We rent duct cleaning gear to small contractors, and they keep asking for something that gets into rectangular ventilation ducts where nobody can crawl. I want a small tracked robot on a tether that scrubs the roof and floor of the duct and picks up what falls. Ducts run from 320 to 800 mm tall and from 350 mm wide. The operator has to see ahead, behind and the place being scrubbed. Call it 150 a year, at a middle price: not a toy, but a contractor's rental rate has to pay for it.

It has to work with what's already in our vans. The console gives 24 V and 140 W through an 8 A fuse. The tether ends in a 12-pin GX20 plug, with a steel strain wire and a clip beside it. The vacuum hose has a 40 mm cuff. One person lifts the robot through a hatch, so the target is 8.65 kg without tether and hose. It should crawl at about 4 m a minute, get over 15 mm lips at duct joints both forwards and backwards, and cope with 10 degree ramps up and down. If the power goes it must stay where it is, with nothing dropping. The console's stop button has to kill all motion but leave the picture on.

These things will be dragged, dropped and put back dirty. Expect fine dust, grease, and screw tips poking through the sheet metal. Our depot people have hex keys and ten minutes between hires, so anything that wears should come off without opening up the electronics.

---

**What the duct asks for**

The robot must be low and narrow, yet scrub a roof at 800 mm. The hard cases are:
- the arm level and fully out, which is worst for tipping and lifting
- the 320 mm duct, where the bristles touch roof and floor together
- a blocked track at the motor's current limit
- one road wheel pushed up by a lip

**1. Reach: a lifting arm with large, soft brushes**

A brush on a fixed mast would need resetting for every duct. I use an arm pivoted at z 167 that lifts from 0 to 60 degrees, with brushes 476 across.
- Level, the free brush top stands at 167 - 6 + 238 = 399. The rigid parts end at 210, so it enters a 320 duct with the bristles bent by 77 to 79.
- At 60 degrees it reaches 800, which only touches the tallest roof. Each lower rail therefore slides out by 100, which gives 887.

A second actuator for that slide would add mass at the worst place. The duct's height changes once per job, so two wing screws hold the extension.

**2. Scrubbing flat surfaces: brushes across the arm, geared down**

One brush on the motor's own axis is simpler, but it touches a flat roof along a narrow strip. I turn the drive across with bevel gears and put a brush on each side.

The 42 mm planetary motor gives 1 N m at 360 rpm. Mitre gears would keep that speed, but air drag torque grows with speed squared. I estimate up to 0.34 N m at 180 rpm, so about 1.4 N m at 360, more than the motor has. A 20:40 pair gives 1 x 2 x 0.97 = 1.94 N m at 180 rpm, and the tips run at 4.5 m/s. The tooth force is 1 N m / 11.3 mm = 89 N, so the gears are hardened steel, in a closed, greased aluminium case.

**3. Lifting without a brake**

I estimate the upper arm, head and brushes at 0.64, 1.28 and 0.48 kg, with centres 195, 340 and 460 from the pivot. That is 7.7 N m level, and 9.4 N m drawn out. A gearmotor at the pivot would have to give that torque directly and hold it too. A linear actuator with a self-locking screw works on a 41.8 mm lever, so it needs 9.4 / 0.0418 = 225 N of its rated 500 N. Its limit switches end the 50 mm stroke.

**4. Keeping the tail down**

The track motors, steel drive pulleys and nozzle sit at the rear. With the arm level and nested I estimate the centre of mass 33 behind the front road wheels: 9.9 kg x 9.81 x 0.033 = 3.2 N m against tipping. Drawn out, 15 mm and 1.5 N m remain, so stop screws end the extension at 100. The brushes turn top forward, so their drag on a roof presses the tail down and they sweep the floor toward the nozzle.

**5. Tracks that pull, hold and come off**

- **Drive.** Each side has a 24 V worm gearmotor of 1.8 N m, which holds without power. On a 24-tooth 8M pulley (pitch radius 30.6) that is 59 N per track. A 10 degree ramp takes 9.9 x 9.81 x sin 10 = 17 N in all.
- **Bearings.** A blocked track pulls at the pulley with about 300 N: 101 N of preload in both runs, plus 3.6 N m / 30.6 mm = 118 N in the lower one. A pulley straight on the gearbox shaft would put all that on the gearbox. Instead, a separate shaft runs in a milled housing whose nose reaches into the pulley. Its two bearings see about 470 and 170 N.
- **Tension.** Two springs push the idler with 2 x 7 mm x 12.7 N/mm = 178 N. The idler moves 8 back and 5 forward.
- **Road wheels.** Rigid wheels would lose contact on lips. Four sprung forks give 8 mm of travel. On a plain axle the bearings' inner rings could creep toward the wheel's middle, so a shoulder 15 long stands between them. Each spring puts 102 N on its wheel, of which I estimate the track takes 65. With the arm level and nested, a front wheel carries 9.9 x 9.81 x 0.77 / 2 = 37 N. That just matches the 37 N left, so the robot barely rests on its lower stops and yields to any bump. Drawn out it is 43 N, and the front settles slightly.

**6. Picking up the dirt**

A nozzle fixed to the hull would catch on lips. Mine trails on two arms and rides on its own wheels. A rubber skirt hangs 2 off the floor and folds over screw tips. The mouth's rear edge is a ramp, 10.5 high over 6.5, on which they lift the nozzle. Behind the mouth a stainless sole climbs at 25 degrees to about 25 above the floor, for backing over lips. Four screws free it to clear a blockage. The stub is 40 outside for the cuff, with a 35 bore.

**7. Dust outside, picture inside**

The hull is a 1.5 aluminium tub between 2 mm stainless side walls, which carry the track loads and form the handles. The 3 mm deck carries the arm and the board and closes on foam at its ends. Lip seals, grommets and printed covers shut the other openings, except a 3 mm vent backed by mesh.

Three cameras look forward, backward and along the arm, with four lamps. The stop button feeds a relay that drops the motor supply and leaves the video on. Each lamp and camera has its own resettable fuse, so a torn lead costs only one of them.

**How 150 a year are made**

- Sheet parts: laser cut, bent where needed. Side plates and swing arms stay flat, so one part serves both sides.
- Frame bars, nut blocks and arm rails: sawn from stock and profile, then drilled and tapped.
- Housings, motor plate and gear case: milled, with bearing seats bored in line.
- Shafts, sleeves, wheels and brush cores: turned.
- Nozzle and tensioner covers: printed in PETG. A mould wouldn't pay at this volume.
- Bought: motors, actuator, belts, bevel gears, bearings, seals, springs' wire, tufts, lamps, cameras, connector and fasteners.

**Putting it together**

1. Screw bars, lamps and cameras into the tub.
2. Add the side walls with their inner tensioners and nut blocks.
3. Fit drive housings and motors.
4. Fit pulleys, slack tracks and outer flanges, then forks, side plates and outer tensioners.
5. Hinge the nozzle.
6. Build arm, actuator, head and board on the loose deck.
7. Plug in the hull's leads, which have spare loops, and close the deck.
8. Fit the brushes.

**Between hires**

- Brush: one M4 cross screw.
- Track: take off the outer tensioner, pin the idler back with a 4 mm rod, and remove the side plate with its forks and the two outer flanges. The hull stays shut.

**Check against the brief**

- Ducts 320 to 800 tall: reach met (399 to 887 free, bending down to 320). Brush torque on roof and floor at once is to be tested.
- 350 wide: met for passage, missed for scrubbing. The hard parts are 299 wide, over the outer spring seats. Offset passes leave 136 - (350 - 299) = 85 unscrubbed, so the inner tufts must lean inward, and guards on the arm must turn them past its camera, lamp and wing screws; drag and view ahead are to be tested.
- 8.65 kg: missed. I estimate 9.9 kg, 14 % over; the stainless sides and steel pulleys are the price of hard use. Lighter ones would unload the tail: can the buyer accept 9.9 kg, plus what the tufts' guards and the longer belts and plates for ramps add?
- 24 V, 140 W: not shown yet, though the motors' current is capped. Motors take 5.2 A x 24 = 125 W, lamps and cameras 9 W, and electronics and losses about 2 W. With all motors at their limits at once they would draw 8.1 A, or 194 W, which is beyond both the console and the fuse. So the controller measures what all motors draw together, and slows the brushes to hold that to (140 - 11) / 24 = 5.37 A. Tracks and lift at their limits take 2 x 1.2 + 1.4 = 3.8 A of it, so slowing the brushes is always enough. But this cap leaves nothing for the shunt's error or for more than the guessed 2 W, so both must be worked out and the cap lowered to suit.
- 4 m/min: 5.8 free. I expect 4.6 loaded, to be tested.
- 15 mm lips and screw tips: to be tested in both directions. Going forwards, a lip first meets the end walls of the nozzle's mouth, whose front edges climb 13 over 8 and should lift it. Between them the mouth's rear edge comes down to 2 above the floor, so a screw tip 10 high, the most the skirt has room for, overlaps it by 8. An upright edge, 66 behind the hinge and 38 below it, would ride up only at friction under 38 / 66 = 0.58, and a screw's thread can bite harder. On the ramp the push has a lever of 62 and friction one of 36, so it should ride up at anything under 1.7. How the printed ramp wears is to be tested too.
- 10 degree ramps: drive torque is ample, but grip with hose and tether is to be tested. Nose down, I expect it to tip at about 15 degrees when nested. Drawn out and low it misses the target, so the front road wheels and idlers must move 33 - 15 = 18 forward; until then the arm must be nested on ramps. The longer forks need stiffer springs, the inner tension blocks need the front corner posts' place, and longer belts and plates add weight.
- Staying put without power: the worms and actuator screw hold; to be tested under shock.
- Stop with picture: provided, to be tested.
- Hose and tether: a 40 stub, a 12-pin GX20 socket and an eye 10 wide inside are fitted. The cuff's bore, the clip's size and the console's pin order and signals must be asked of the buyer.
- Views ahead, behind and at the brush: a camera is fitted for each. How much the bristles hide is to be tested.
- Wear parts outside the electronics: met for tracks, brushes, road wheels and nozzle. Missed for the inner tension blocks, which come out through the hull. They and their guide screws must be rearranged to come out on the track's side. Missed too for the nozzle's skirt and wheels: the skirt and the wheels' pins are glued in and need screwed holders.
- Hex keys only: met for tracks, brushes, road wheels and nozzle. A lock nut on the suspension bolt would need a 13 mm spanner, and a nut pressed into the wall a 10.5 hole, which leaves the 12 wide pivot sleeve a ring of 0.75 to stand on. So the bolt screws into a steel block behind the wall, with thread lock like the side plate's screws. Missed for the inner tension blocks, whose guide nuts need a 7 mm spanner, and for the drive pulleys, whose outer circlips need pliers and must give way to a screw and washer in the shaft's end. The ten minutes are to be tested.
- Fine dust, grease and drops: not shown. The deck's long edges lie bare on their rails and need a gasket, and the vent a finer filter. The drop height is to be asked of the buyer, and nozzle and arm worked out for it.
- Price: not costed; it must be, against the rental rate, before release.

Weak spots still open: a strip between the brushes needs offset passes. It is about 136 wide, which they cover only in ducts over 435 wide; the inward tufts must narrow it to 350 - 299 = 51. Pressing stopped brushes hard on a roof, or running them backwards at full torque, can lift the tail. The controller must limit the lift's push and the brushes' reverse torque, to values not yet worked out.

Not yet in the model that follows:
- holding up release: wheelbase with its front springs and corner posts, inner tufts and their guards, inner tension blocks, skirt and nozzle wheel holders, pulley end screws, deck gasket and vent filter, limits on lift and brushes, a lower cap on the motors' current, nozzle and arm worked out for drops, costing, the buyer's answers

design.py (build123d, millimetres) builds the pieces and their assembly, and ends with product, the parts list, where each made piece names the folder of its shop programs. Its other words: bodies: what moves as one, the first standing still; joins: how the copies of a body hold; joints: a tree, each at 0 in the pose drawn; stops: copies that meet at the end of a range; loops: pins that close a linkage; couples: gears, screws, belts and cables; springs: their two ends; cables: drawn only; order: each copy with the way it comes from, and how far; show: about six seconds of the product at work; yearly: how many are made in a year; spec: the ratings, loads, sizes and flows of such a product; drives: what moves each axis; tools: tool points with their payload. Part 1 of 4:

FILE: design.py
import math
from functools import cache

from build123d import *


# Tracked duct cleaning robot with its twin-brush head. x is forward, y left, z up; side -1 is the right one.
SIDES = (-1, 1)
CORNERS = [(side, end) for side in SIDES for end in (1, -1)]
PITCH = {3: 0.5, 4: 0.7, 5: 0.8, 6: 1, 8: 1.25}  # ISO metric coarse threads
CLEAR = {3: 3.4, 4: 4.5, 5: 5.5, 6: 6.6, 8: 8.4, 10: 10.3}  # clearance holes
PLATE_T = 2  # plates and brackets
SKIN_T = 1.5  # tub, shoes and pulley flanges
THICK_T = 3  # deck and clamp plates
LEAD_IN, SLIP = 0.4, 0.03

# Catalogue units
WORM_GEAR_MOTOR_BOX_L = 58  # gearbox length
WORM_GEAR_MOTOR_BOX_W = 40  # gearbox width
WORM_GEAR_MOTOR_BOX_H = 33  # gearbox height
WORM_GEAR_MOTOR_END = 18  # from the shaft to the gearbox's far end
WORM_GEAR_MOTOR_MOTOR = 31.5  # motor diameter
WORM_GEAR_MOTOR_MOTOR_L = 52  # motor length
WORM_GEAR_MOTOR_SHAFT = 8  # output shaft's diameter
WORM_GEAR_MOTOR_OUT = 15  # shaft beyond the mounting face
WORM_GEAR_MOTOR_FLAT = 7  # shaft across its flat
WORM_GEAR_MOTOR_FLAT_L = 12  # length of the flat
WORM_GEAR_MOTOR_BOSS = 13  # diameter of the bush round the shaft
WORM_GEAR_MOTOR_BOSS_H = 1  # height of that bush
WORM_GEAR_MOTOR_HX = 48  # fixing holes, along the gearbox
WORM_GEAR_MOTOR_HY = 30  # fixing holes, across
WORM_GEAR_MOTOR_SCREW = 4  # fixing thread, metric coarse
WORM_GEAR_MOTOR_DEEP = 6  # depth of the thread
CIRCULAR_GX_RINGS = [(12.4, 9), (4.6, 3)]  # pins' circles, and the pins on each
CIRCULAR_GX_PIND = 1  # pin diameter
CIRCULAR_GX_THREAD = 20  # thread, pitch 1 mm
CIRCULAR_GX_FRONT = 13  # from the panel's back to the front end
CIRCULAR_GX_FLANGE = 24  # flange diameter
CIRCULAR_GX_FT = 2.5  # flange thickness
CIRCULAR_GX_REAR = 20  # diameter behind the flange
CIRCULAR_GX_BACK = 8.5  # from the panel's back to the insert's end
CIRCULAR_GX_CUP = 5  # length of the solder cups
CIRCULAR_GX_L = 26.5  # length overall
CIRCULAR_GX_INSIDE = 17  # bore for the plug
CIRCULAR_GX_NUT = 23  # nut across flats
CIRCULAR_GX_NUTT = 2  # nut thickness
EXTERNAL_CIRCLIP_T = 1  # ring thickness
EXTERNAL_CIRCLIP_LUG = 3.3  # height of the lugs, across the ring
EXTERNAL_CIRCLIP_B = 1.8  # ring's width opposite the gap
EXTERNAL_CIRCLIP_HOLE = 1.5  # plier holes
EXTERNAL_CIRCLIP_WIDE = 3.0  # width of a lug, along the ring
EXTERNAL_CIRCLIP_GROOVE = 9.6  # groove diameter
EXTERNAL_CIRCLIP_GAP = 2.4  # gap between the lugs, fitted
INTERNAL_CIRCLIP_T = 1.2  # ring thickness
INTERNAL_CIRCLIP_LUG = 4.7  # height of the lugs, across the ring
INTERNAL_CIRCLIP_B = 2.8  # ring's width opposite the gap
INTERNAL_CIRCLIP_HOLE = 2  # plier holes
INTERNAL_CIRCLIP_GROOVE = 27.2  # groove diameter
INTERNAL_CIRCLIP_GAP = 5.3  # gap between the lugs, fitted
P_CLIP_NYLON_W = 10  # width of the band
P_CLIP_NYLON_T = 1.2  # thickness of the band
P_CLIP_NYLON_BEND = 1  # inner radius of the upper leg's bend
P_CLIP_NYLON_HOLE = 4.4  # screw hole
P_CLIP_NYLON_HX = 9.5  # from the cable's axis to the screw
P_CLIP_NYLON_END = 14.5  # from the cable's axis to the legs' end
HEXAGON_STANDOFF_M = 3  # thread, major diameter
HEXAGON_STANDOFF_L = 10  # length
HEXAGON_STANDOFF_AF = 5.5  # width across flats
HEXAGON_STANDOFF_DEPTH = 5.0  # thread depth from each end; half of L where it runs right through
FEATHER_W, FEATHER_L, FEATHER_SEAT, FEATHER_TOP = 3, 10, 3.2, 6.4  # DIN 6885 A key in a 10 mm shaft; the floors of its two keyways from the axis
FEATHER_TIGHT = 0.02  # the shaft's seat is P9
SHIM = (10.1, 16, 0.5)  # DIN 988

# Hull
HULL_END = 157
HULL_SIDE = 90  # inner face of a side wall
SKIN_SIDE = HULL_SIDE - 0.2
FLOOR_Z, DECK_Z = 52, 108
CEILING_Z = DECK_Z - THICK_T
WALL_Y = HULL_SIDE + PLATE_T
LIP_W, LIP_SIDE, LIP_GAP, RELIEF = 10, 79.5, 2, 1.8  # return flanges under the deck; the deck rails stand behind their reliefs
GASKET_T, GASKET_W = 3, 7  # squeezed by a third
BAR = 10  # square frame bars
BAR_Y = HULL_SIDE - BAR / 2
DECK_RAIL_L, FLOOR_RAIL_L, POST_L = 310, 140, 38
DECK_RAIL_Z, FLOOR_RAIL_Z, POST_Z = CEILING_Z - BAR / 2, FLOOR_Z + SKIN_T + BAR / 2, 75
POST_X = HULL_END - SKIN_T - BAR / 2
DECK_SCREWS_X = (-145, -130, -83, 83, 130, 145)
DECK_RAIL_SCREWS_X = (-100, 0, 100)
FLOOR_SCREWS_X = (-62, -25, 25, 62)
FLOOR_RAIL_SCREWS_X = (-50, 50)
POST_END_SCREWS = (-13.5, 13.5)
POST_SIDE_SCREWS = (-6, 6)
HANDLE_X, HANDLE_TOP, HANDLE_FOOT, HANDLE_BAR = -3, 142, 74, 53
GRIP_Z, GRIP_FOOT, GRIP_BAR, GRIP_HOLES = (111, 132), 49, 38, 29.5
STRIP_Z, STRIP_W = (GRIP_Z[1] + HANDLE_TOP) / 2, 9.5
VENT, VENT_D = (-62, 94), 3
PATCH_D, PATCH_T = 8, 0.3  # the dust mesh behind the vent
FRONT_LAMP_Z, FRONT_CAMERA_Z, CAMERA_SCREWS_Y = 76, 61, 20
CAMERA_LEAD_Z, CAMERA_LEAD_D = 62, 7.5  # passes the lead's JST ZH plug, as the M10 holes and nuts do
REAR_EYES_Y, REAR_EYES_Z = 62, 88  # rear lamp and camera, on either side of the nozzle's box; a socket passes under the lip onto their nuts
SOCKET_X, SOCKET_HOLE = -130, 20.2  # GX20 panel socket
EYE_AT, EYE_D, EYE_WIRE, EYE_TURN = (-30, -69), 17, 3.5, -40
EYE_COLLAR, EYE_NECK, EYE_SHANK = 10, 4, 12  # M5, through the deck into a large washer and a lock nut
LEAD_CLIP_SCREWS, SIGNAL_LEAD_D = [(-48, 71), (-96, 71)], 3.5  # they hold the tether's signal lead under the deck, away from its power lead
GROMMETS, GROMMET_HOLE = [(-10, -66), (-14, -26), (-14, 26)], 20
GROMMET_BORE, LEAD_D, LEAD_OFF = 15, 3, 2.5  # the bore passes a JST VH plug
CLINCH_HOLE, CLINCH_BODY = {3: 4.2, 4: 5.4, 5: 6.4}, {3: (6.3, 1.5), 4: (7.9, 2), 5: (8.7, 2)}

# Control board, hung under the deck
BOARD_X, BOARD_L, BOARD_W, BOARD_T, BOARD_R, BOARD_GAP = 62, 96, 110, 1.6, 3, HEXAGON_STANDOFF_L
BOARD_HOLES, BOARD_HOLE_D = [(x, y) for x in (-43, 43) for y in (-50, 50)], 3.2
PLUGS = {"power": (-41, -4), "tether": (-41, 19.5), "right track": (-22, 48), "left track": (-22, -48), "brush": (4, 48), "lift": (4, -48),
         "front lamp": (42, 8), "rear lamp": (42, 18), "arm lamp": (42, 28), "pivot lamp": (42, 38),
         "front camera": (42, -8), "rear camera": (42, -21), "arm camera": (42, -33)}

# Track: double-sided HTD 8M belt on a 24-tooth pulley and a plain idler
TRACK_Y, TRACK_W, TRACK_PITCH, TRACK_TEETH = 112.5, 30, 8, 87
TRACK_LAND, TOOTH_H, TOOTH_W = 0.7, 3.3, 5.2
DRIVE_X, IDLER_X, AXLE_Z = -118, 119, 75
PULLEY_TEETH, PULLEY_D, PULLEY_W = 24, 59.7, 32
PITCH_R = PULLEY_TEETH * TRACK_PITCH / (2 * math.pi)
PULLEY_Y = TRACK_Y - PULLEY_W / 2
GROOVE_D, GROOVE_R, GROOVE_FLANK, GROOVE_TIP_R = 5.5, 29.1, 10, 0.8  # ISO 13050 H8M
RELIEF_D, RELIEF_W = 52, 4  # grit leaves the grooves at both ends
FLANGE_D, FLANGE_BORE, FLANGE_SCREWS_R, FLANGE_SCREWS, FLANGE_TAP = 72, 29, 21, 3, 7.5  # the outer flange unscrews, so the track slides off
PULLEY_L, PILOT_D = PULLEY_W + SKIN_T, FLANGE_BORE - 0.3
WELL_D, WELL_FLOORS = 26, (1.5, 30.5)  # wells for the bearings' flanges and the outer circlip
RECESS_D, RECESS_L = 46, 17.6  # the housing's nose reaches into the drive pulley
IDLER_D, IDLER_WAIST_D, IDLER_WAISTS, IDLER_WAIST_W = 53.1, 28, (4.5, 17), 8.5  # the tips of the belt's teeth run on three lands
HOLD_BACK_D, HOLD_BACK_R = 4.2, 19  # a 4 mm rod through the idler into the wall's window holds it back while a track is changed

# Bearings: bore, outside, width, outside of the inner ring
F608, B6900, B6000 = (8, 22, 7, 12.5), (10, 22, 6, 13.8), (10, 26, 8, 15.1)
BEARING_LIP_D, BEARING_LIP_T = 25, 1.5
SEAT_D = F608[1] - 0.01  # a light press fit for the 22 mm outer rings

# Track drive, measured outward from the face of the worm gearbox
WORM_L, WORM_W, WORM_SHAFT_D = WORM_GEAR_MOTOR_BOX_L, WORM_GEAR_MOTOR_BOX_W, WORM_GEAR_MOTOR_SHAFT
WORM_MID, WORM_FLAT = WORM_L / 2 - WORM_GEAR_MOTOR_END, WORM_GEAR_MOTOR_FLAT - WORM_SHAFT_D / 2
WORM_HOLES = [(WORM_MID + x * WORM_GEAR_MOTOR_HX / 2, y * WORM_GEAR_MOTOR_HY / 2) for x in SIDES for y in SIDES]
HOUSING_L, NOSE_D, NOSE_END, CORNER_R = 33, 28, 55, 3
WORM_Y = HULL_SIDE - HOUSING_L
FIXED_BEARING_AT, FREE_BEARING_AT = 20, 41
SEAL_D, SEAL_W = 19, 7
KEY_HOLE_D, SOCKET_SCREW_AT = 6, 9
SHAFT_D, SHAFT_END = 10, 74
SOCKET_D, SOCKET_AT, SOCKET_L, SOCKET_FLAT_W, SOCKET_R = 15, 3.5, 12, 5.4, 2  # milled to the D of the motor's shaft
HUB_FACES = [PULLEY_Y - WORM_Y + z for z in (RECESS_L, WELL_FLOORS[1])]  # the keyed pulley sits between two circlips
PULLEY_KEY_AT = sum(HUB_FACES) / 2
SHAFT_GROOVE_D, SHAFT_GROOVE_W = EXTERNAL_CIRCLIP_GROOVE, 1.1  # DIN 471 10 x 1
BORE_GROOVE_D, BORE_GROOVE_W = INTERNAL_CIRCLIP_GROOVE, 1.3  # DIN 472 26 x 1.2

# Side plates
PLATE_Y, PLATE_R, PLATE_NOSE_X = 133, 28.5, 124
STANDOFFS, STANDOFF_D, STANDOFF_TAP = [(-69, 70.5), (-43, 88.5), (43, 88.5), (69, 70.5)], 10, 12  # the lower two clear the road wheels at the top of their travel
STANDOFF_L = PLATE_Y - WALL_Y
ROLLER_HOLES, ROLLER_HOLE_D = [(-87, 67.5), (-62, 93)], 5  # for the optional guide rollers
RINGS, RING_WEB = [(7.3, 10.3), (15.5, 18.5)], 4
CHEVRONS, CHEVRON_X, CHEVRON_Z, CHEVRON_STEP, CHEVRON_W, CHEVRON_TIP, CHEVRON_H = 10, -59, 67.5, 11, 4.3, 8.5, 9.5
TAB_TOP, TAB_FOOT, TAB_Z = 26, 17, 17
WALL_TAB_FOOT, WALL_TAB_Z = 14, 21

# Tensioner
WINDOW_H, TENSION_BACK, TENSION_ON = 16, 8, 5  # forward, the idler takes up what the rising road wheels let go
BLOCK_L, BLOCK_H, BLOCK_T, BLOCK_R, BLOCK_PLAY = 24, 20, 13, 2, 0.5
BLOCK_BOSS_D, BLOCK_BOSS_L, BLOCK_BORE_END = 12, 4.4, 11.5
AXLE_D = F608[0] - 0.02  # the standing axles of idlers and road wheels: bearings and blocks slide on by hand
AXLE_END, AXLE_FLAT_L = 11, 8  # the guide screws pass through the axle's ends, and so tie both blocks to it
WINDOW_X = IDLER_X - BLOCK_L / 2 - TENSION_BACK
WINDOW_L = BLOCK_L + TENSION_BACK + TENSION_ON + 1
GUIDE_OFF, GUIDE_L, GUIDE_D, GUIDE_HEAD_D, GUIDE_SEAT = 7, 50, 4.3, 7.5, 2.5
SEAT_X, SEAT_W, SEAT_CUT = 79, 12, 18  # the inner spring's seat is a tab bent out of the wall
CAP_D, CAP_T = 15, 5  # the outer one stands on a round-topped cap
CAP_X, CAP_SCREWS, CAP_TAP = SEAT_X + PLATE_T - CAP_T, (-4.5, 4.5), 4.8  # it is screwed on from behind the side plate
TENSION_SPRING_D, TENSION_WIRE, TENSION_COILS, TENSION_FREE = 13, 1.8, 6, 33  # 89 N each and 190 N pushed home; two hold 101 N in a track, and give 1.2 to its peak pull
TENSION_SPRING_L = IDLER_X - BLOCK_L / 2 - SEAT_X - PLATE_T
COVER_X, COVER_L, COVER_W, COVER_H, COVER_WALL, COVER_SCREWS, COVER_BOSS = 107.5, 63, 22, 16.5, 1.4, (-16, 16), 7  # keeps the dust of the inner window out of the hull

# Suspension
SWING_Z, WHEEL_X, WHEEL_Z, SWING_ANGLE = 33, 72, 32, 6.3
SLEEVE_D, SLEEVE_BORE, SLEEVE_PLAY = 12, 8.2, 0.06
ARM_BOSS_R, ARM_TIP_R, ARM_HEEL, ARM_LOW_Z, ARM_KNEE_X, ARM_SEAT_Z = 11, 10.5, 51, 11, 15, 22
FORK_W, FORK_GAP = 34, 0.3
FORK_SPACER, FORK_SPACER_D, FORK_TAP = (47, 17.5), 8, 9
WHEEL_D, WHEEL_W, HUB_D, HUB_TIGHT, HUB_KNURL = 48, 26, 27, 0.08, (4, 22)
WHEEL_SPACER_D, WHEEL_SPACER_BORE, WHEEL_SPACER_L = 11.5, 8.1, 2.4
SPRING_X, SPRING_Y, SPRING_D, SPRING_WIRE, SPRING_COILS, SPRING_FREE = 35, 132, 16, 2.4, 4.5, 31.5
SPRING_L = AXLE_Z - PLATE_R - ARM_SEAT_Z
TONGUE_W, TONGUE_L = 7.5, 6
STOP_R, STOP_SLOT, STOP_PLAY, STOP_EAR_R = FLOOR_RAIL_Z - SWING_Z, 6.1, 0.6, 8
STOP_PIN_D, STOP_SEAT_D, STOP_SEAT_L, STOP_FIT = 6, 5, 11, 0.1  # the stop pin comes off with the forks, and keeps their springs loaded
NUT_BLOCK_L, NUT_BLOCK_H, NUT_BLOCK_T, NUT_BLOCK_SCREWS = 28, 14, 8, (-10, 10)  # it takes the swing bolt behind the wall, so a hex key alone frees the forks

# Arm: s runs along it from the pivot, t stands square to that, upward
PIVOT_X, PIVOT_Z, LIFT, LIFT_TOP = -70, 167, 27, 60
RAIL, RAIL_Y, RAIL_R, RAIL_CORE_D = 20, 40, 1.5, 4.2  # 20-series profile, slot 6
SLOT_MOUTH, SLOT_LIP, SLOT_W, SLOT_STRAIGHT, SLOT_DEEP, SLOT_FLOOR = 6.2, 1.8, 11, 3.6, 6.1, 6
UPPER_FROM, UPPER_TO, LOWER_FROM, MOTOR_S = -10, 330, 12, 422
LOWER_T = -RAIL - 0.25
REACH, RAIL_END_TAP = 100, 12  # the arm stands nested; drawn out to its stop for a tall duct, it leaves the robot steady at any lift
KEY_S, KEY_L, KEY_SCREWS, KEY_NECK, KEY_HEAD_W, KEY_HEAD_T, KEY_PLAY = 290, 70, (-25, 25), 5.8, 9.6, 1.8, 0.25
RAIL_STOP_D = 5.5
RAIL_STOPS = (KEY_S - KEY_L / 2 - RAIL_STOP_D / 2 - REACH, KEY_S + KEY_L / 2 + RAIL_STOP_D / 2)
SHOE_L, SHOE_IN = 20, 20.4
BUSH_D, BUSH_BORE, BUSH_L, BUSH_FLANGE_D, BUSH_FLANGE_T, BUSH_TIGHT = 10, 8.1, 23.2, 14, 1.2, 0.05
BUSH_Y = RAIL_Y + SHOE_IN / 2 + SKIN_T
JOURNAL_D, JOURNAL_BORE, JOURNAL_EDGE, JOURNAL_COLLAR_D = 8, 5.2, 0.2, 14  # arm and nozzle hinge on collared sleeves, which M5 screws clamp solid
PIVOT_JOURNAL_L, PIVOT_COLLAR_T = 25.5, 1.6
PIVOT_PLAY, WASHER4_T, WASHER5_T, WASHER6_T = 0.3, 0.8, 1, 1.6
CHEEK_Y = BUSH_Y + BUSH_FLANGE_T + PIVOT_PLAY + PIVOT_COLLAR_T
CHEEK_R, CHEEK_BACK, CHEEK_KNEE, CHEEK_THROAT, CHEEK_BLEND = 8.5, -84, 119, (-56, 125), 6
BRACKET_BACK, BRACKET_FRONT, BRACKET_WALL_Z, BRACKET_WALL_Y = -91, -28, 152, 48
BRACKET_SCREWS = [(x, y) for x in (-76, -42) for y in (-40, 40)]
BRACKET_Z = DECK_Z + PLATE_T
PIVOT_LAMP, PIVOT_LAMP_SCREW = (-63, -77, 158), (-74, 139.5)
BRIDGE_S, BRIDGE_L, BRIDGE_T, BRIDGE_SCREWS, BRIDGE_WINDOW, BRIDGE_WINDOW_Y = 215, 65, 5, (-20, 20), (36, 13), 22
CLAMP_FROM, CLAMP_SCREWS, CLAMP_WING, CLAMP_CUT, THICK_WASHER_T = 288, (296, 314), 312, 10, 2
WING_L, WING_SPAN, WING_H, WING_LOBE_R, WING_T, WING_BOSS_D, WING_BOSS_H = 8, 20, 10.5, 3.3, 2, 8, 4.6  # DIN 316 M4
LAMP_S, LAMP_BRACKET_L, LAMP_BRACKET_SCREW, EAR_Y, EAR_H, EAR_R, EAR_WEB = 306, 34, -25, 38, 21, 12, 11
HAMMER_L, HAMMER_W, HAMMER_T, HAMMER_NECK = 10, 5.8, 3.1, 1.3
SLOT_COVER_FROM, SLOT_COVER_TO, SLOT_COVER_T, SLOT_COVER_BARB = 80, 210, 0.6, 0.4  # holds the lead in the inner slot
CLIP_S = 215  # the coiled cord's clip under the lower rail

# Lift actuator, 202 to 252 between its pins, measured along it from the rear one
FOOT_X, FOOT_Z, ROD_S, ROD_T = -40, 128, 231, -19
PIN_D, PIN_HOLE, PIN_L, PIN_GROOVE = 6, 6.2, 32, 28.6
CLEVIS_W, CLEVIS_WALL, CLEVIS_R = 28, 3, 7
FOOT_BACK, FOOT_SCREWS = -66, (-60, -46)
CLEVIS_L, CLEVIS_H, CLEVIS_TAPER, CLEVIS_SCREWS = 30, 40, 8, (-8, 8)  # sawn from channel
LUG_D, GEAR_FROM, GEAR_TO, GEAR_W, GEAR_LOW = 20, 10, 34, 42, 17
TUBE_W, TUBE_TOP, TUBE_LOW, TUBE_R, TUBE_RIBS, TUBE_TO, CAP_TO = 40, 15.5, 20, 5, (-10, 6), 118, 132  # its limit switches lie under the rod
ROOT_L, COVER_HEADS, CAN_BANDS = 4, (16.5, 20), (8, 13, 56)
CAN_D, CAN_OFF, CAN_TO, ROD_D, ROD_L = 36, 35, 96, 20, 165
COS, SIN = math.cos(math.radians(LIFT)), math.sin(math.radians(LIFT))
ROD_X, ROD_Z = PIVOT_X + ROD_S * COS - ROD_T * SIN, PIVOT_Z + ROD_S * SIN + ROD_T * COS
ACTUATOR_L = math.hypot(ROD_X - FOOT_X, ROD_Z - FOOT_Z)
ACTUATOR_ANGLE = math.degrees(math.atan2(ROD_Z - FOOT_Z, ROD_X - FOOT_X))

# Brush motor and head, measured along the arm from the motor's face
MOTOR_T, MOTOR_D, MOTOR_GEAR_L, MOTOR_CAN_L = -6, 42, 42, 68
MOTOR_BOSS_D, MOTOR_BOSS_H, MOTOR_PCD, MOTOR_TAP, MOTOR_SHAFT_L = 25, 2.5, 32, 8, 28
MOTOR_SHOULDER_D, MOTOR_SHOULDER_AT = 12, 3
MOTOR_PLATE_T, MOTOR_PLATE_R, MOTOR_PILOT_D = 5, 3, MOTOR_BOSS_D + SLIP
CROSS_AT, CASE_W, CASE_H, CASE_L, CASE_R = 38, 62, 47, 62, 4  # gear case
CASE_FOOT_L, CASE_BLEND, CHEST_W, CHEST_D = 14, 10.5, 56, 62  # beyond its foot the case is round, with a flat for each bearing
POCKET_W, POCKET_D, POCKET_L, POCKET_R = 47, 58, 60, 10.5
CASE_SCREWS, CASE_TAP = [(x, y) for x in (-26, 26) for y in (-19, 19)], 8
DOWELS, DOWEL_D, DOWEL_L, DOWEL_IN = [(-27.5, 0), (27.5, 4)], 3, 10, 6  # offset, so the case fits one way
BEVEL_MODULE, PINION_TEETH, CROWN_TEETH = 1.25, 20, 40  # the twin brushes turn at half the motor's speed, with twice its torque
BEVEL_FACE, BEVEL_HUB_D, BEVEL_LASH = 5.5, 20, 0.12
PINION_BACK, PINION_SCREW_AT, PINION_KEY_AT = CROSS_AT - MOTOR_SHOULDER_AT - SHIM[2], 29.5, 27  # from where the axes cross; a shim behind each gear sets the mesh
CROWN_BACK, CROWN_SCREW_AT, CROWN_KEY_AT = 23, 19, 17
CROSS_D, CROSS_END, CROSS_SCREW_AT = SHAFT_D - SLIP, 53, 44
CROSS_CLIP_AT = CHEST_W / 2 + BEARING_LIP_T + 0.05
INSERT_Y, INSERT_D, INSERT_HOLLOW, INSERT_FLAT, INSERT_FLAT_L, INSERT_HOLE = 33, 16, 40, 7, 10, 4.2
SPIGOT_D, SPIGOT_L, SPIGOT_PLAY, SPIGOT_BORE, SPIGOT_HOLLOW = 35, 20, 0.1, 32, 19
COLLAR_D, COLLAR_T, CORE_BORE_L = 40, 2, 40
CORE_PIN_D, CORE_PIN_L, CORE_PIN_AT = 4, 50, 5  # a spring pin through core and spigot, between the tufts
CORE_Y, CORE_D, CORE_DRUM_L, CORE_EDGE = 69, 62, 19, 2  # a short drum under a half-round dome
CORE_L = CORE_DRUM_L + CORE_D / 2
INSERT_L, INSERT_SOCKET, INSERT_SCREW_AT = CORE_Y - INSERT_Y, CROSS_END - INSERT_Y + 1, CROSS_SCREW_AT - INSERT_Y
TUFTS_ROUND, BRUSH_TURN = 12, 5  # inner and end tufts stand in line and make twelve bunches; the short middle ones close the gaps between them
ROWS = [(10, 2, 0), (20.5, 7, 0.5), (31, 11, 0)]  # place along the core, outward lean and stagger in pitches; the end row stands in the dome
BRISTLES, BRISTLE_D, TUFT_D, TUFT_DEEP = 40, 0.7, 6, 7.5  # twenty filaments, folded round a staple, are driven into a blind hole
BRUSH_D, MIDDLE_TRIM, END_TRIM, TUFT_TIGHT = 476, 37, 14, 0.08  # the end row is trimmed too, which rounds the brush
TUFT_L = (BRUSH_D - CORE_D) / 2
BUNDLE_D, BUNDLE_L, FAN, FAN_SIDEWAYS, RAGGED = 11, 12, 13, 4.5, 20

# Suction nozzle. It trails on two arms under the hull and rides on its wheels, with its rubber skirt just off the floor
NOZZLE_FRONT, NOZZLE_BACK, NOZZLE_SIDE, NOZZLE_TOP, NOZZLE_LOW, SKIRT_Z, NOZZLE_WALL, NOZZLE_R = -134, -176, 145, 35, 11, 2, 3, 4
MOUTH_BACK, MOUTH_CREST, MOUTH_SIDE, NOTCHES, NOTCH_STEP, NOTCH_W, NOTCH_H = -157.5, (-151, 12.5), 126, 10, 27, 8, 5  # the mouth's rear edge is a ramp, on which screw tips lift the nozzle
SKIRT_T, SKIRT_FREE, SKIRT_HELD, SKIRT_JAW, SKIRT_SIDE, SKIRT_ROOM = 2, 13, 7, 2, 140, 8  # it stands in a groove, and folds both ways over screw tips to 10 high
SKIRT_X, JAW_X, JAW_Z = NOZZLE_FRONT - SKIRT_JAW - SKIRT_T, NOZZLE_FRONT - 2 * SKIRT_JAW - SKIRT_T, SKIRT_Z + SKIRT_FREE
VALLEY_SIDE, VALLEY_X, VALLEY_Z, BROW_Z = 136.5, (-165, -159, -145), 29, 25  # room for the hull's tail and the pulleys when it rises
BOX_BACK, BOX_BROW, BOX_SIDE, BOX_TOP = -213, -178, 46, 75
STUB_D, STUB_BORE, STUB_END, STUB_Z = 40, 35, -255, 49  # takes a 40 mm vacuum hose cuff
STUB_COLLAR_D, STUB_COLLAR_L, STUB_COLLAR_R = 48, 18, 2  # the cuff stops on it
HEEL_X, RAMP_ANGLE = -158, 25  # behind the mouth its underside rises, to back over steps
RAMP_L = (HEEL_X - BOX_BACK) / math.cos(math.radians(RAMP_ANGLE))
SOLE_FROM, SOLE_SCREWS = 5, [(-s, y) for s in (26, 53) for y in (-40.5, 40.5)]  # the sole is the skid, and the lid for clearing the box
LEDGE_FROM, LEDGE_W, LEDGE_H = 21, 10, 11
NUT_INSERT_D, NUT_INSERT_L, SUNK_HEAD_D = 4, 6, 6.8
HINGE, HINGE_R, HINGE_W, HINGE_BORE, HINGE_JOURNAL_L, HINGE_COLLAR_T = (-89, 43.5), 7.5, 9.4, 8.15, 10, 2
HINGE_Y = HULL_SIDE - HINGE_COLLAR_T
HINGE_PLAY = (HINGE_JOURNAL_L - HINGE_W) / 2
NOZZLE_DROP, NOZZLE_RISE, TOE_L, TOE_R = 3, 20, 17.5, 4  # its wheels fall 3.5, until the arms' toes meet the hull, and rise 25
CASTOR_X, CASTOR_Y, CASTOR_D, CASTOR_W, CASTOR_BORE, CASTOR_PIN_D, CASTOR_PIN_L, CASTOR_SEAT = -159, 136, 26, 8, 4.2, 4, 16, 4.1
CASTOR_Z, CASTOR_BOSS_D = CASTOR_D / 2, 10

# Lamps and cameras
STUD_D, STUD_L = 10, 10
STUD_FLAT, LOCK_WASHER = 4.3, (10.5, 18, 0.9)  # a flat on top keys each stud in its D hole; DIN 6797 J
LAMP_D, LAMP_L, FLUSH_LAMP_D, FLUSH_LAMP_L, CAMERA_D, CAMERA_L = 23, 12, 18, 2.5, 20, 20
PIVOT_LAMP_D, PIVOT_LAMP_L, PIVOT_LAMP_BAND = 24, 17, (6, 13)
BAR_CAMERA = (54, 10, 6)

# Cables
PLUG_H, LOOM_Z, BEND_R = 9, 66, 3 * LEAD_D
LIFT_LEAD_AT = (11, 42)  # where the actuator's lead leaves the back of its gear cover
LOOP_R, LOOP_TURNS = 18, 2  # 225 spare in each of the hull's leads, so the deck is plugged up while it stands beside the hull
COIL_START, COIL_ANGLE, COIL_R, COIL_PITCH, COIL_TURNS = (5, -63, 135), 37, 9, 8.7, 12.5

UP = (Align.CENTER, Align.CENTER, Align.MIN)
DOWN = (Align.CENTER, Align.CENTER, Align.MAX)


# Features that several pieces share

def polar(radius, angle):
    return radius * math.cos(math.radians(angle)), radius * math.sin(math.radians(angle))


def tap_drill(d):
    return round(d - PITCH[d], 1)


def drill_depth(d, thread):
    return thread + 3 * PITCH[d]


def turned(*outline):
    """The half section of a round piece, from (radius, z) corners."""
    with BuildSketch(Plane.XZ) as section:
        with BuildLine():
            Polyline(*outline, close=True)
        make_face()
    return section.sketch


def blind_hole(d, depth):
    """The room that a 118 degree drill leaves below z = 0."""
    with BuildPart() as room:
        revolve(turned((0, 0), (d / 2, 0), (d / 2, -depth), (0, -depth - 0.3 * d)), Axis.Z)
    return room.part


def tapped_hole(d, thread):
    """The room of a blind thread below z = 0, drilled three pitches deeper."""
    with BuildPart() as room:
        add(blind_hole(tap_drill(d), drill_depth(d, thread)))
        Cylinder(d / 2, thread, align=DOWN)
    return room.part


def channel(inside, height, thickness):
    """A U section across y that stands on z = 0, with an inside radius of one thickness."""
    with BuildSketch(Plane.YZ) as section:
        with Locations((0, height)):
            RectangleRounded(inside + 2 * thickness, 2 * height, 2 * thickness)
        with Locations((0, height + thickness)):
            RectangleRounded(inside, 2 * height, thickness, mode=Mode.SUBTRACT)
        Rectangle(2 * inside, 2 * height, mode=Mode.INTERSECT)
    return section.sketch


def tangent(point, centre, radius, hand):
    """Where a line from a point touches a circle, which it passes on its left (hand 1) or its right (hand -1)."""
    dx, dy = point[0] - centre[0], point[1] - centre[1]
    x, y = polar(radius, math.degrees(math.atan2(dy, dx) + hand * math.acos(radius / math.hypot(dx, dy))))
    return centre[0] + x, centre[1] + y


def bush(outside, bore, length, edge=LEAD_IN):
    with BuildPart() as ring:
        Cylinder(outside / 2, length, align=UP)
        chamfer(ring.edges().filter_by(GeomType.CIRCLE), edge)
        Hole(bore / 2)
    return ring.part


def hinge_sleeve(length, collar):
    """A journal above z = 0, and below it the collar that stands on the wall."""
    r, bore, rim = JOURNAL_D / 2, JOURNAL_BORE / 2, JOURNAL_COLLAR_D / 2
    with BuildPart() as sleeve:
        revolve(turned((bore, -collar), (rim, -collar), (rim, 0), (r, 0), (r, length - 2 * LEAD_IN), (r - JOURNAL_EDGE, length), (bore, length)), Axis.Z)
    return sleeve.part


def key_outline(z):
    with BuildSketch(Plane.YZ.offset(FEATHER_SEAT)) as outline:
        with Locations((0, z)):
            SlotOverall(FEATHER_L + 0.1, FEATHER_W - FEATHER_TIGHT, rotation=90)
    return outline.sketch


def key_seat(z):
    """The room of a parallel key in a shaft along z, on its +x side."""
    with BuildPart() as room:
        extrude(key_outline(z), amount=FEATHER_W)
    return room.part


def keyway(length):
    """The room of a parallel key in a hub, so far to either side of z = 0."""
    with BuildPart() as room:
        Box(FEATHER_TOP, FEATHER_W, 2 * length, align=(Align.MIN, Align.CENTER, Align.CENTER))
    return room.part


def circlip_groove():
    """The room of a DIN 471 groove above z = 0."""
    with BuildPart() as room:
        Cylinder(SHAFT_D, SHAFT_GROOVE_W, align=UP)
        Hole(SHAFT_GROOVE_D / 2)
    return room.part


def stud_section(d):
    """The D of a lamp's or camera's stud, or of the larger hole that takes it."""
    with BuildSketch() as section:
        Circle(d / 2)
        with Locations((0, STUD_FLAT + (d - STUD_D) / 2)):
            Rectangle(d, d, align=(Align.CENTER, Align.MIN), mode=Mode.SUBTRACT)
    return section.sketch


def pillar(d, length, thread, deep):
    with BuildPart() as rod:
        Cylinder(d / 2, length, align=UP)
        chamfer(rod.edges().filter_by(GeomType.CIRCLE), 0.3)
        with Locations(Pos(0, 0, length), Rot(180, 0, 0)):
            add(tapped_hole(thread, deep), mode=Mode.SUBTRACT)
    return rod.part


# Hull

def make_hull_tub():
    lip_z, height = CEILING_Z - LIP_GAP, CEILING_Z - FLOOR_Z
    with BuildPart() as tub:
        with Locations(Location((0, 0, FLOOR_Z), (0, 0, 90))):
            add(extrude(channel(2 * (HULL_END - SKIN_T), height, SKIN_T), amount=SKIN_SIDE, both=True, mode=Mode.PRIVATE))
        with Locations((0, 0, lip_z - 3 * SKIN_T)):
            Box(3 * HULL_END, 2 * (LIP_SIDE + RELIEF), height, align=UP, mode=Mode.SUBTRACT)
        with BuildSketch(Plane.XZ):
            with Locations((0, lip_z - LIP_W)):
                RectangleRounded(2 * HULL_END, 2 * LIP_W, 2 * SKIN_T)
                RectangleRounded(2 * (HULL_END - SKIN_T), 2 * (LIP_W - SKIN_T), SKIN_T, mode=Mode.SUBTRACT)
                Rectangle(3 * HULL_END, LIP_W, align=(Align.CENTER, Align.MAX), mode=Mode.SUBTRACT)
                Rectangle(2 * (HULL_END - LIP_W), 3 * LIP_W, mode=Mode.SUBTRACT)
        extrude(amount=LIP_SIDE, both=True)
        with Locations([(x, side * BAR_Y, FLOOR_Z) for x in FLOOR_SCREWS_X for side in SIDES]):
            Hole(CLEAR[4] / 2)
        with BuildSketch(Plane.YZ):
            with Locations([(side * BAR_Y, POST_Z + z) for side in SIDES for z in POST_END_SCREWS]):
                Circle(CLEAR[4] / 2)
        extrude(amount=HULL_END, both=True, mode=Mode.SUBTRACT)
        with BuildSketch(Plane.YZ):  # front wall
            with Locations((0, FRONT_LAMP_Z)):
                add(stud_section(CLEAR[10]))
            with Locations((0, CAMERA_LEAD_Z)):
                Circle(CAMERA_LEAD_D / 2)
            with Locations([(side * CAMERA_SCREWS_Y, FRONT_CAMERA_Z) for side in SIDES]):
                Circle(CLEAR[3] / 2)
            with Locations(VENT):
                Circle(VENT_D / 2)
        extrude(amount=HULL_END, mode=Mode.SUBTRACT)
        with BuildSketch(Plane.YZ):  # rear wall
            with Locations([(side * REAR_EYES_Y, REAR_EYES_Z) for side in SIDES]):
                add(stud_section(CLEAR[10]))
        extrude(amount=-HULL_END, mode=Mode.SUBTRACT)
    return tub.part


def make_deck():
    with BuildPart() as deck:
        with BuildSketch():
            RectangleRounded(2 * HULL_END, 2 * SKIN_SIDE, 1)
            with Locations([(x, side * BAR_Y) for x in DECK_SCREWS_X for side in SIDES] + LEAD_CLIP_SCREWS):
                Circle(CLEAR[4] / 2, mode=Mode.SUBTRACT)
            with Locations([(BOARD_X + x, y) for x, y in BOARD_HOLES]):
                Circle(CLEAR[3] / 2, mode=Mode.SUBTRACT)
            with Locations(EYE_AT):
                Circle(CLEAR[5] / 2, mode=Mode.SUBTRACT)
            with Locations(BRACKET_SCREWS):
                Circle(CLINCH_HOLE[5] / 2, mode=Mode.SUBTRACT)
            with Locations([(x, 0) for x in FOOT_SCREWS]):
                Circle(CLINCH_HOLE[4] / 2, mode=Mode.SUBTRACT)
            with Locations(GROMMETS):
                Circle(GROMMET_HOLE / 2, mode=Mode.SUBTRACT)
            with Locations((SOCKET_X, 0)):
                Circle(SOCKET_HOLE / 2, mode=Mode.SUBTRACT)
        extrude(amount=THICK_T)
    return deck.part


def make_deck_gasket():
    with BuildPart() as gasket:
        with BuildSketch():
            RectangleRounded(GASKET_W, 2 * (HULL_SIDE - BAR), 1)
        extrude(amount=GASKET_T)
    return gasket.part


def frame_bar(length, upright, across):
    """A square bar along x with M4 threads through it in z and in y."""
    with BuildPart() as bar:
        Box(length, BAR, BAR)
        with Locations([(x, 0) for x in upright]):
            Hole(2)
        with Locations([Location((x, 0, 0), (90, 0, 0)) for x in across]):
            Hole(2)
    return bar.part


def make_deck_rail():
    return frame_bar(DECK_RAIL_L, DECK_SCREWS_X, DECK_RAIL_SCREWS_X)


def make_floor_rail():
    with BuildPart() as rail:
        add(frame_bar(FLOOR_RAIL_L, FLOOR_SCREWS_X, FLOOR_RAIL_SCREWS_X))
        with Locations(Plane.XZ):
            Hole(STOP_SEAT_D / 2)  # for the suspension's stop pin
    return rail.part


def make_corner_post():
    return frame_bar(POST_L, POST_END_SCREWS, POST_SIDE_SCREWS)


WALL_SCREWS = ([(x, DECK_RAIL_Z) for x in DECK_RAIL_SCREWS_X] + [(x, FLOOR_RAIL_Z) for x in FLOOR_RAIL_SCREWS_X]
               + [(end * POST_X, POST_Z + z) for end in (1, -1) for z in POST_SIDE_SCREWS])
DRIVE_SCREWS = [(DRIVE_X + x, AXLE_Z + z) for x, z in WORM_HOLES]
GRIP_SCREWS = [(HANDLE_X + end * GRIP_HOLES, STRIP_Z) for end in (1, -1)]
SEAT_SCREWS = [(CAP_X + CAP_T / 2, AXLE_Z + z) for z in CAP_SCREWS]


def trapezoid(middle, foot, foot_z, top, top_z):
    return (middle - foot, foot_z), (middle + foot, foot_z), (middle + top, top_z), (middle - top, top_z)


def seat_tab():
    root, height = SEAT_X - PLATE_T - 1, PLATE_T + GUIDE_OFF
    with BuildPart() as tab:
        with Locations(Location((SEAT_X - SEAT_CUT, AXLE_Z, 0), (0, 0, 90))):
            add(extrude(channel(2 * SEAT_CUT, height, PLATE_T), amount=SEAT_W / 2, both=True, mode=Mode.PRIVATE))
        split(bisect_by=Plane.YZ.offset(root), keep=Keep.TOP)
        with BuildSketch(Plane.YZ.offset(SEAT_X)):
            with Locations((AXLE_Z, height)):
                Circle(SEAT_W / 2)
        extrude(amount=PLATE_T)
        with Locations(Location((SEAT_X, AXLE_Z, height), (0, 90, 0))):
            Cylinder(2, PLATE_T, align=UP, mode=Mode.SUBTRACT)  # M4 for the guide screw
    return tab.part


def make_left_side_wall():
    """Its handle is plain."""
    with BuildPart() as wall:
        with BuildSketch() as outline:
            with Locations((0, (FLOOR_Z + DECK_Z) / 2)):
                Rectangle(2 * HULL_END, DECK_Z - FLOOR_Z)
            Polygon(*trapezoid(HANDLE_X, HANDLE_FOOT, DECK_Z, HANDLE_BAR, HANDLE_TOP), align=None)
            Polygon(*trapezoid(0, WALL_TAB_FOOT, WALL_TAB_Z, TAB_TOP, FLOOR_Z), align=None)
            with Locations(HINGE):  # the ear that the nozzle hangs on
                Circle(HINGE_R)
                Rectangle(2 * HINGE_R, 2 * HINGE_R, align=(Align.CENTER, Align.MIN))
            fillet(outline.vertices().filter_by(lambda v: abs(v.X) < HULL_END and abs(v.Y - HINGE[1]) > HINGE_R), 5)
            Polygon(*trapezoid(HANDLE_X, GRIP_FOOT, GRIP_Z[0], GRIP_BAR, GRIP_Z[1]), align=None, mode=Mode.SUBTRACT)
            fillet(outline.face().inner_wires()[0].vertices() + outline.vertices().filter_by(lambda v: abs(v.X) >= HULL_END), 1.5)
            with Locations((WINDOW_X, AXLE_Z)):
                Rectangle(WINDOW_L, WINDOW_H, align=(Align.MIN, Align.CENTER), mode=Mode.SUBTRACT)
            with Locations((SEAT_X - PLATE_T - 1, AXLE_Z)):
                RectangleRounded(SEAT_CUT + 1, WINDOW_H, 0.9, align=(Align.MIN, Align.CENTER), mode=Mode.SUBTRACT)
            for spots, d in ((WALL_SCREWS + DRIVE_SCREWS, CLEAR[4]), (STANDOFFS, CLEAR[6]), ([(0, SWING_Z)], CLEAR[8]), ([HINGE], CLINCH_HOLE[5]),
                             ([(0, FLOOR_RAIL_Z)], STOP_SEAT_D + 0.2), ([(DRIVE_X, AXLE_Z)], NOSE_D + 0.3), ([(COVER_X, AXLE_Z + z) for z in COVER_SCREWS], CLINCH_HOLE[3])):
                with Locations(spots):
                    Circle(d / 2, mode=Mode.SUBTRACT)
        extrude(amount=PLATE_T)
        with Locations([Location((x, SWING_Z, 0), (180, 0, 0)) for x in NUT_BLOCK_SCREWS]):  # sunk, since the forks swing close by
            CounterSinkHole(CLEAR[3] / 2, SUNK_HEAD_D / 2, counter_sink_angle=90)
        add(seat_tab())
    return wall.part


def make_right_side_wall():
    """The left one's mirror image, with holes in its handle for the grip strip."""
    left = make_left_side_wall()
    with BuildPart() as wall:
        add(mirror(left, Plane.XY.offset(PLATE_T / 2), mode=Mode.PRIVATE))
        for spots, d in ((GRIP_SCREWS, 3), ([(HANDLE_X, STRIP_Z)], CLEAR[3])):
            with Locations(spots):
                Hole(d / 2)
    return wall.part


def make_grip_strip():
    with BuildPart() as strip:
        with BuildSketch():
            RectangleRounded(2 * GRIP_BAR, STRIP_W, 1.5)
            with GridLocations(2 * GRIP_HOLES, 0, 2, 1):
                Circle(CLEAR[3] / 2, mode=Mode.SUBTRACT)
        extrude(amount=THICK_T)
    return strip.part

def make_side_plate():
    low = AXLE_Z - PLATE_R
    with BuildSketch() as rings:
        for inside, outside in RINGS[::-1]:
            Circle(outside)
            Circle(inside, mode=Mode.SUBTRACT)
        for turn in (45, -45):
            Rectangle(2 * PLATE_R, RING_WEB, rotation=turn, mode=Mode.SUBTRACT)
        fillet(rings.vertices(), 1)
    with BuildPart() as plate:
        with BuildSketch() as outline:
            with Locations(((DRIVE_X + PLATE_NOSE_X) / 2, AXLE_Z)):
                SlotCenterToCenter(PLATE_NOSE_X - DRIVE_X, 2 * PLATE_R)
            Polygon(*trapezoid(0, TAB_FOOT, TAB_Z, TAB_TOP, low), align=None)
            with Locations([(end * SPRING_X, low - TONGUE_L / 2) for end in (1, -1)]):
                Rectangle(TONGUE_W, TONGUE_L)
            with Locations((WINDOW_X, AXLE_Z)):
                Rectangle(2 * WINDOW_L, WINDOW_H, align=(Align.MIN, Align.CENTER), mode=Mode.SUBTRACT)
            fillet(outline.vertices().filter_by(lambda v: v.Y < low - 1 or v.X > PLATE_NOSE_X + 1), 1.5)
            with Locations((DRIVE_X, AXLE_Z)):
                add(rings.sketch, mode=Mode.SUBTRACT)
            with Locations([(CHEVRON_X + k * CHEVRON_STEP, CHEVRON_Z) for k in range(CHEVRONS)]):
                Polygon((0, -CHEVRON_H), (CHEVRON_W, -CHEVRON_H), (CHEVRON_W + CHEVRON_TIP, 0), (CHEVRON_W, CHEVRON_H), (0, CHEVRON_H), (CHEVRON_TIP, 0),
                        align=None, mode=Mode.SUBTRACT)
            for spots, d in ((STANDOFFS, CLEAR[6]), (ROLLER_HOLES, ROLLER_HOLE_D), ([(0, SWING_Z)], CLEAR[8]), (SEAT_SCREWS, CLEAR[3])):
                with Locations(spots):
                    Circle(d / 2, mode=Mode.SUBTRACT)
        extrude(amount=PLATE_T)
    return plate.part


def make_standoff():
    return pillar(STANDOFF_D, STANDOFF_L, 6, STANDOFF_TAP)


def make_control_board():
    with BuildPart() as board:
        with BuildSketch():
            RectangleRounded(BOARD_L, BOARD_W, BOARD_R)
            with Locations(BOARD_HOLES):
                Circle(BOARD_HOLE_D / 2, mode=Mode.SUBTRACT)
        extrude(amount=BOARD_T)
    return board.part


NOZZLE, RAMP = Rot(0, 0, 90), Pos(HEEL_X, 0, SKIRT_Z) * Rot(0, RAMP_ANGLE, 0)


def nozzle_arm():
    """A trailing arm, whose lower edge lifts the nozzle onto a step, and whose toe stops its fall."""
    root, brow = (NOZZLE_FRONT, JAW_Z), (VALLEY_X[2], VALLEY_Z)
    toe_angle = math.degrees(math.asin((FLOOR_Z - TOE_R - HINGE[1]) / TOE_L)) - NOZZLE_DROP
    with BuildSketch() as arm:
        Polygon(root, tangent(root, HINGE, HINGE_R, 1), HINGE, tangent(brow, HINGE, HINGE_R, -1), brow, (NOZZLE_FRONT, BROW_Z), align=None)
        with Locations(Location(HINGE, toe_angle)):
            Circle(HINGE_R)
            with Locations((TOE_L / 2, 0)):
                SlotCenterToCenter(TOE_L, 2 * TOE_R)
            Circle(HINGE_BORE / 2, mode=Mode.SUBTRACT)
    return arm.sketch


def nozzle_shell():
    wall, deep, middle = NOZZLE_WALL, NOZZLE_FRONT - NOZZLE_BACK, (NOZZLE_FRONT + NOZZLE_BACK) / 2
    ridge, dip, brow = VALLEY_X
    floor_z = SKIRT_Z + wall + (HEEL_X - NOZZLE_BACK - wall) * math.tan(math.radians(RAMP_ANGLE))
    with BuildPart() as nozzle:
        with Locations((middle, 0, NOZZLE_LOW)):
            Box(deep, 2 * NOZZLE_SIDE, NOZZLE_TOP - NOZZLE_LOW, align=UP)
        fillet(nozzle.edges().filter_by(Axis.Z) + nozzle.edges().group_by(Axis.Z)[-1], NOZZLE_R)
        with Locations((middle, 0, SKIRT_Z)):
            Box(deep, 2 * (MOUTH_SIDE + wall), NOZZLE_LOW - SKIRT_Z, align=UP)
        with Locations(Location((CASTOR_X, 0, CASTOR_Z), (90, 0, 0))):
            Cylinder(CASTOR_BOSS_D / 2, 2 * NOZZLE_SIDE)  # bosses for the wheels' pins
        with BuildSketch(Plane.XZ):
            Polygon((ridge, NOZZLE_TOP), (dip, VALLEY_Z), (brow, VALLEY_Z), (NOZZLE_FRONT, BROW_Z), (NOZZLE_FRONT, NOZZLE_TOP), align=None)
        extrude(amount=VALLEY_SIDE, both=True, mode=Mode.SUBTRACT)
        with BuildSketch(Plane.XZ) as box:
            Polygon((BOX_BACK, SKIRT_Z), (ridge, SKIRT_Z), (ridge, NOZZLE_TOP), (BOX_BROW, BOX_TOP), (BOX_BACK, BOX_TOP), align=None)
            fillet(box.vertices().group_by(Axis.Y)[-1], 2)
        extrude(amount=BOX_SIDE, both=True)
        split(bisect_by=Plane(RAMP), keep=Keep.TOP)
        with BuildSketch(Plane.YZ.offset(BOX_BACK)):
            with Locations((0, STUB_Z)):
                Circle(STUB_D / 2)
        extrude(amount=STUB_END - BOX_BACK)
        chamfer(nozzle.faces().sort_by(Axis.X)[0].edges(), 1)
        with BuildSketch(Plane.YZ.offset(BOX_BACK)):
            with Locations((0, STUB_Z)):
                Circle(STUB_COLLAR_D / 2)
            with Locations((0, STUB_Z - STUB_D / 2 - 1)):  # flat underneath, where the sole's ramp begins
                Rectangle(STUB_COLLAR_D, STUB_D, align=(Align.CENTER, Align.MAX), mode=Mode.SUBTRACT)
        extrude(amount=-STUB_COLLAR_L)
        fillet(nozzle.edges().filter_by(GeomType.CIRCLE).filter_by(lambda edge: abs(edge.radius - STUB_COLLAR_D / 2) < 0.01).group_by(Axis.X)[0], STUB_COLLAR_R)
        # the air passes from the floor slot along the bar, and through the box into the hose stub
        with BuildSketch(Plane.XZ):
            Polygon((MOUTH_BACK, 0), (JAW_X, 0), (JAW_X, BROW_Z - wall), (brow, VALLEY_Z - wall), (NOZZLE_BACK + wall, VALLEY_Z - wall),
                    (NOZZLE_BACK + wall, floor_z), MOUTH_CREST, (MOUTH_BACK, SKIRT_Z), align=None)
        extrude(amount=MOUTH_SIDE, both=True, mode=Mode.SUBTRACT)
        with BuildSketch(Plane.XZ):
            Polygon((BOX_BACK + wall, 0), (ridge - wall, 0), (ridge - wall, NOZZLE_TOP), (BOX_BROW - wall, BOX_TOP - wall), (BOX_BACK + wall, BOX_TOP - wall), align=None)
        extrude(amount=BOX_SIDE - wall, both=True, mode=Mode.SUBTRACT)
        with BuildSketch(Plane.YZ.offset(STUB_END)):
            with Locations((0, STUB_Z)):
                Circle(STUB_BORE / 2)
        extrude(amount=BOX_BACK + wall - STUB_END, mode=Mode.SUBTRACT)
        with BuildSketch(Plane.XZ):  # the skirt's groove, and room for it to fold
            Polygon((JAW_X - SKIRT_ROOM, SKIRT_Z), (NOZZLE_FRONT, SKIRT_Z), (NOZZLE_FRONT, JAW_Z), (JAW_X, JAW_Z), align=None)
            with Locations((SKIRT_X, JAW_Z)):
                Rectangle(SKIRT_T, SKIRT_HELD, align=Align.MIN)
        extrude(amount=SKIRT_SIDE + 0.5, both=True, mode=Mode.SUBTRACT)
        for side in SIDES:
            with BuildSketch(Plane.XZ.offset(side * BOX_SIDE)):  # ledges for the sole's inserts
                foot, top, end = [(RAMP * Pos(-s, 0, h)).position for s, h in ((LEDGE_FROM, 0), (LEDGE_FROM, LEDGE_H), (RAMP_L, 0))]
                Polygon((foot.X, foot.Z), (top.X, top.Z), (BOX_BACK, end.Z + LEDGE_H), (BOX_BACK, end.Z), align=None)
            extrude(amount=-side * LEDGE_W)
        with Locations([RAMP * Location((x, y, 0), (180, 0, 0)) for x, y in SOLE_SCREWS]):
            add(blind_hole(NUT_INSERT_D, NUT_INSERT_L + 2), mode=Mode.SUBTRACT)
        for side in SIDES:
            with BuildSketch(Plane.XZ.offset(side * (HINGE_Y - HINGE_PLAY))):
                add(nozzle_arm())
            extrude(amount=-side * HINGE_W)
            with BuildSketch(Plane.XZ.offset(side * CASTOR_Y)):
                with Locations((CASTOR_X, 0)):
                    SlotCenterToCenter(2 * CASTOR_Z, CASTOR_D + 2, rotation=90)
            extrude(amount=(CASTOR_W + 1) / 2, both=True, mode=Mode.SUBTRACT)
            with Locations(Location((CASTOR_X, side * NOZZLE_SIDE, CASTOR_Z), (-90 * side, 0, 0))):
                add(blind_hole(CASTOR_SEAT, CASTOR_PIN_L + 1), mode=Mode.SUBTRACT)
    return nozzle.part


def make_suction_nozzle():
    """With its width along x, as it lies on the printer's bed."""
    with BuildPart() as nozzle:
        with Locations(NOZZLE.inverse()):
            add(nozzle_shell())
    return nozzle.part


def make_nozzle_skirt():
    with BuildPart() as skirt:
        with BuildSketch() as outline:
            Rectangle(2 * SKIRT_SIDE, SKIRT_FREE + SKIRT_HELD, align=(Align.CENTER, Align.MIN))
            with GridLocations(NOTCH_STEP, 0, NOTCHES, 1):
                Rectangle(NOTCH_W, 2 * NOTCH_H, mode=Mode.SUBTRACT)
            fillet(outline.vertices().group_by(Axis.Y)[1], 1.5)
        extrude(amount=SKIRT_T)
    return skirt.part


def sole_blank():
    with BuildPart() as blank:
        with BuildSketch():
            with Locations((-RAMP_L, 0)):
                RectangleRounded(RAMP_L - SOLE_FROM, 2 * BOX_SIDE, 2, align=(Align.MIN, Align.CENTER))
            with Locations(SOLE_SCREWS):
                Circle(CLEAR[3] / 2, mode=Mode.SUBTRACT)
        extrude(amount=PLATE_T)
    return blank.part


def make_nozzle_sole():
    with BuildPart() as sole:
        add(sole_blank())
        with Locations([(x, y, PLATE_T) for x, y in SOLE_SCREWS]):
            CounterSinkHole(CLEAR[3] / 2, SUNK_HEAD_D / 2, counter_sink_angle=90)
    return sole.part


def make_nozzle_hinge_sleeve():
    return hinge_sleeve(HINGE_JOURNAL_L, HINGE_COLLAR_T)


def make_nozzle_wheel():
    return bush(CASTOR_D, CASTOR_BORE, CASTOR_W, 1)


# Track drive

def make_drive_housing():
    with BuildPart() as housing:
        with BuildSketch():
            with Locations((WORM_MID, 0)):
                RectangleRounded(WORM_L, WORM_W, CORNER_R)
        extrude(amount=HOUSING_L)
        Cylinder(NOSE_D / 2, NOSE_END, align=UP)
        chamfer(housing.faces().sort_by(Axis.Z)[-1].edges(), LEAD_IN)
        fixed, free = FIXED_BEARING_AT + B6000[2], FREE_BEARING_AT + B6900[2]
        revolve(turned((0, 0), (B6000[1] / 2 + LEAD_IN, 0), (B6000[1] / 2, LEAD_IN), (B6000[1] / 2, fixed), (SEAT_D / 2, fixed), (SEAT_D / 2, free),
                       (SEAL_D / 2, free), (SEAL_D / 2, NOSE_END - LEAD_IN), (SEAL_D / 2 + LEAD_IN, NOSE_END), (0, NOSE_END)), Axis.Z, mode=Mode.SUBTRACT)
        with Locations((0, 0, FIXED_BEARING_AT)):
            Cylinder(BORE_GROOVE_D / 2, BORE_GROOVE_W, align=DOWN, mode=Mode.SUBTRACT)
        with Locations(WORM_HOLES):
            Hole(CLEAR[4] / 2)
        with Locations(Location((0, 0, SOCKET_SCREW_AT), (90, 0, 0))):
            Hole(KEY_HOLE_D / 2)  # the key reaches the set screw from above, on either side of the hull
    return housing.part


def socket_section():
    """A D whose corners are relieved sideways, so that the cutter leaves the flat whole."""
    with BuildSketch() as section:
        Circle(WORM_SHAFT_D / 2 + SLIP)
        with Locations((WORM_FLAT + SLIP, 0)):
            Rectangle(WORM_SHAFT_D, WORM_SHAFT_D, align=(Align.MIN, Align.CENTER), mode=Mode.SUBTRACT)
        with Locations((WORM_FLAT + SLIP - SOCKET_R, 0)):
            SlotCenterToCenter(SOCKET_FLAT_W, 2 * SOCKET_R, rotation=90)
    return section.sketch


SHAFT_GROOVES = (FIXED_BEARING_AT + B6000[2], HUB_FACES[0] - SHAFT_GROOVE_W, HUB_FACES[1])


def make_drive_shaft():
    r, seat = SHAFT_D / 2, (SHAFT_D - SLIP) / 2
    with BuildPart() as shaft:
        revolve(turned((0, SOCKET_AT), (SOCKET_D / 2 - LEAD_IN, SOCKET_AT), (SOCKET_D / 2, SOCKET_AT + LEAD_IN), (SOCKET_D / 2, FIXED_BEARING_AT), (r, FIXED_BEARING_AT),
                       (r, SHAFT_GROOVES[1]), (seat, HUB_FACES[0]), (seat, SHAFT_END - 1.2), (seat - 0.5, SHAFT_END), (0, SHAFT_END)), Axis.Z)
        with Locations([(0, 0, z) for z in SHAFT_GROOVES]):
            add(circlip_groove(), mode=Mode.SUBTRACT)
        with Locations(Location((0, 0, SOCKET_AT), (180, 0, 0))):
            add(blind_hole(2 * WORM_FLAT, SOCKET_L), mode=Mode.SUBTRACT)
        extrude(Plane.XY.offset(SOCKET_AT) * socket_section(), amount=SOCKET_L, mode=Mode.SUBTRACT)
        chamfer(shaft.faces().sort_by(Axis.Z)[0].inner_wires()[0].edges(), LEAD_IN)
        with Locations(Location((0, 0, SOCKET_SCREW_AT), (0, 90, 0))):
            Cylinder(2, SOCKET_D, align=UP, mode=Mode.SUBTRACT)  # the set screw only takes up the play
        add(key_seat(PULLEY_KEY_AT), mode=Mode.SUBTRACT)
    return shaft.part


FLANGE_HOLES = [polar(FLANGE_SCREWS_R, 60 + 360 * k / FLANGE_SCREWS) for k in range(FLANGE_SCREWS)]
HOLD_BACKS = [polar(HOLD_BACK_R, 360 * k / FLANGE_SCREWS) for k in range(FLANGE_SCREWS)]


def pulley_blank(d):
    """A drum with the inner flange below z = 0, and the pilot and threads for the outer one."""
    with BuildPart() as pulley:
        revolve(turned((0, -SKIN_T), (FLANGE_D / 2, -SKIN_T), (FLANGE_D / 2, 0), (d / 2, 0), (d / 2, PULLEY_W), (PILOT_D / 2, PULLEY_W), (PILOT_D / 2, PULLEY_L - LEAD_IN),
                       (PILOT_D / 2 - LEAD_IN, PULLEY_L), (WELL_D / 2, PULLEY_L), (WELL_D / 2, WELL_FLOORS[1]), (0, WELL_FLOORS[1])), Axis.Z)
        with Locations([(x, y, PULLEY_W) for x, y in FLANGE_HOLES]):
            add(tapped_hole(3, FLANGE_TAP), mode=Mode.SUBTRACT)
    return pulley.part


def pulley_bore(d, recess_d, floor):
    """The half section of a bore with its lead-ins, and of the recess on the hull's side."""
    r, top = d / 2, WELL_FLOORS[1]
    return turned((0, -SKIN_T), (recess_d / 2, -SKIN_T), (recess_d / 2, floor), (r + LEAD_IN, floor), (r, floor + LEAD_IN), (r, top - LEAD_IN), (r + LEAD_IN, top), (0, top))
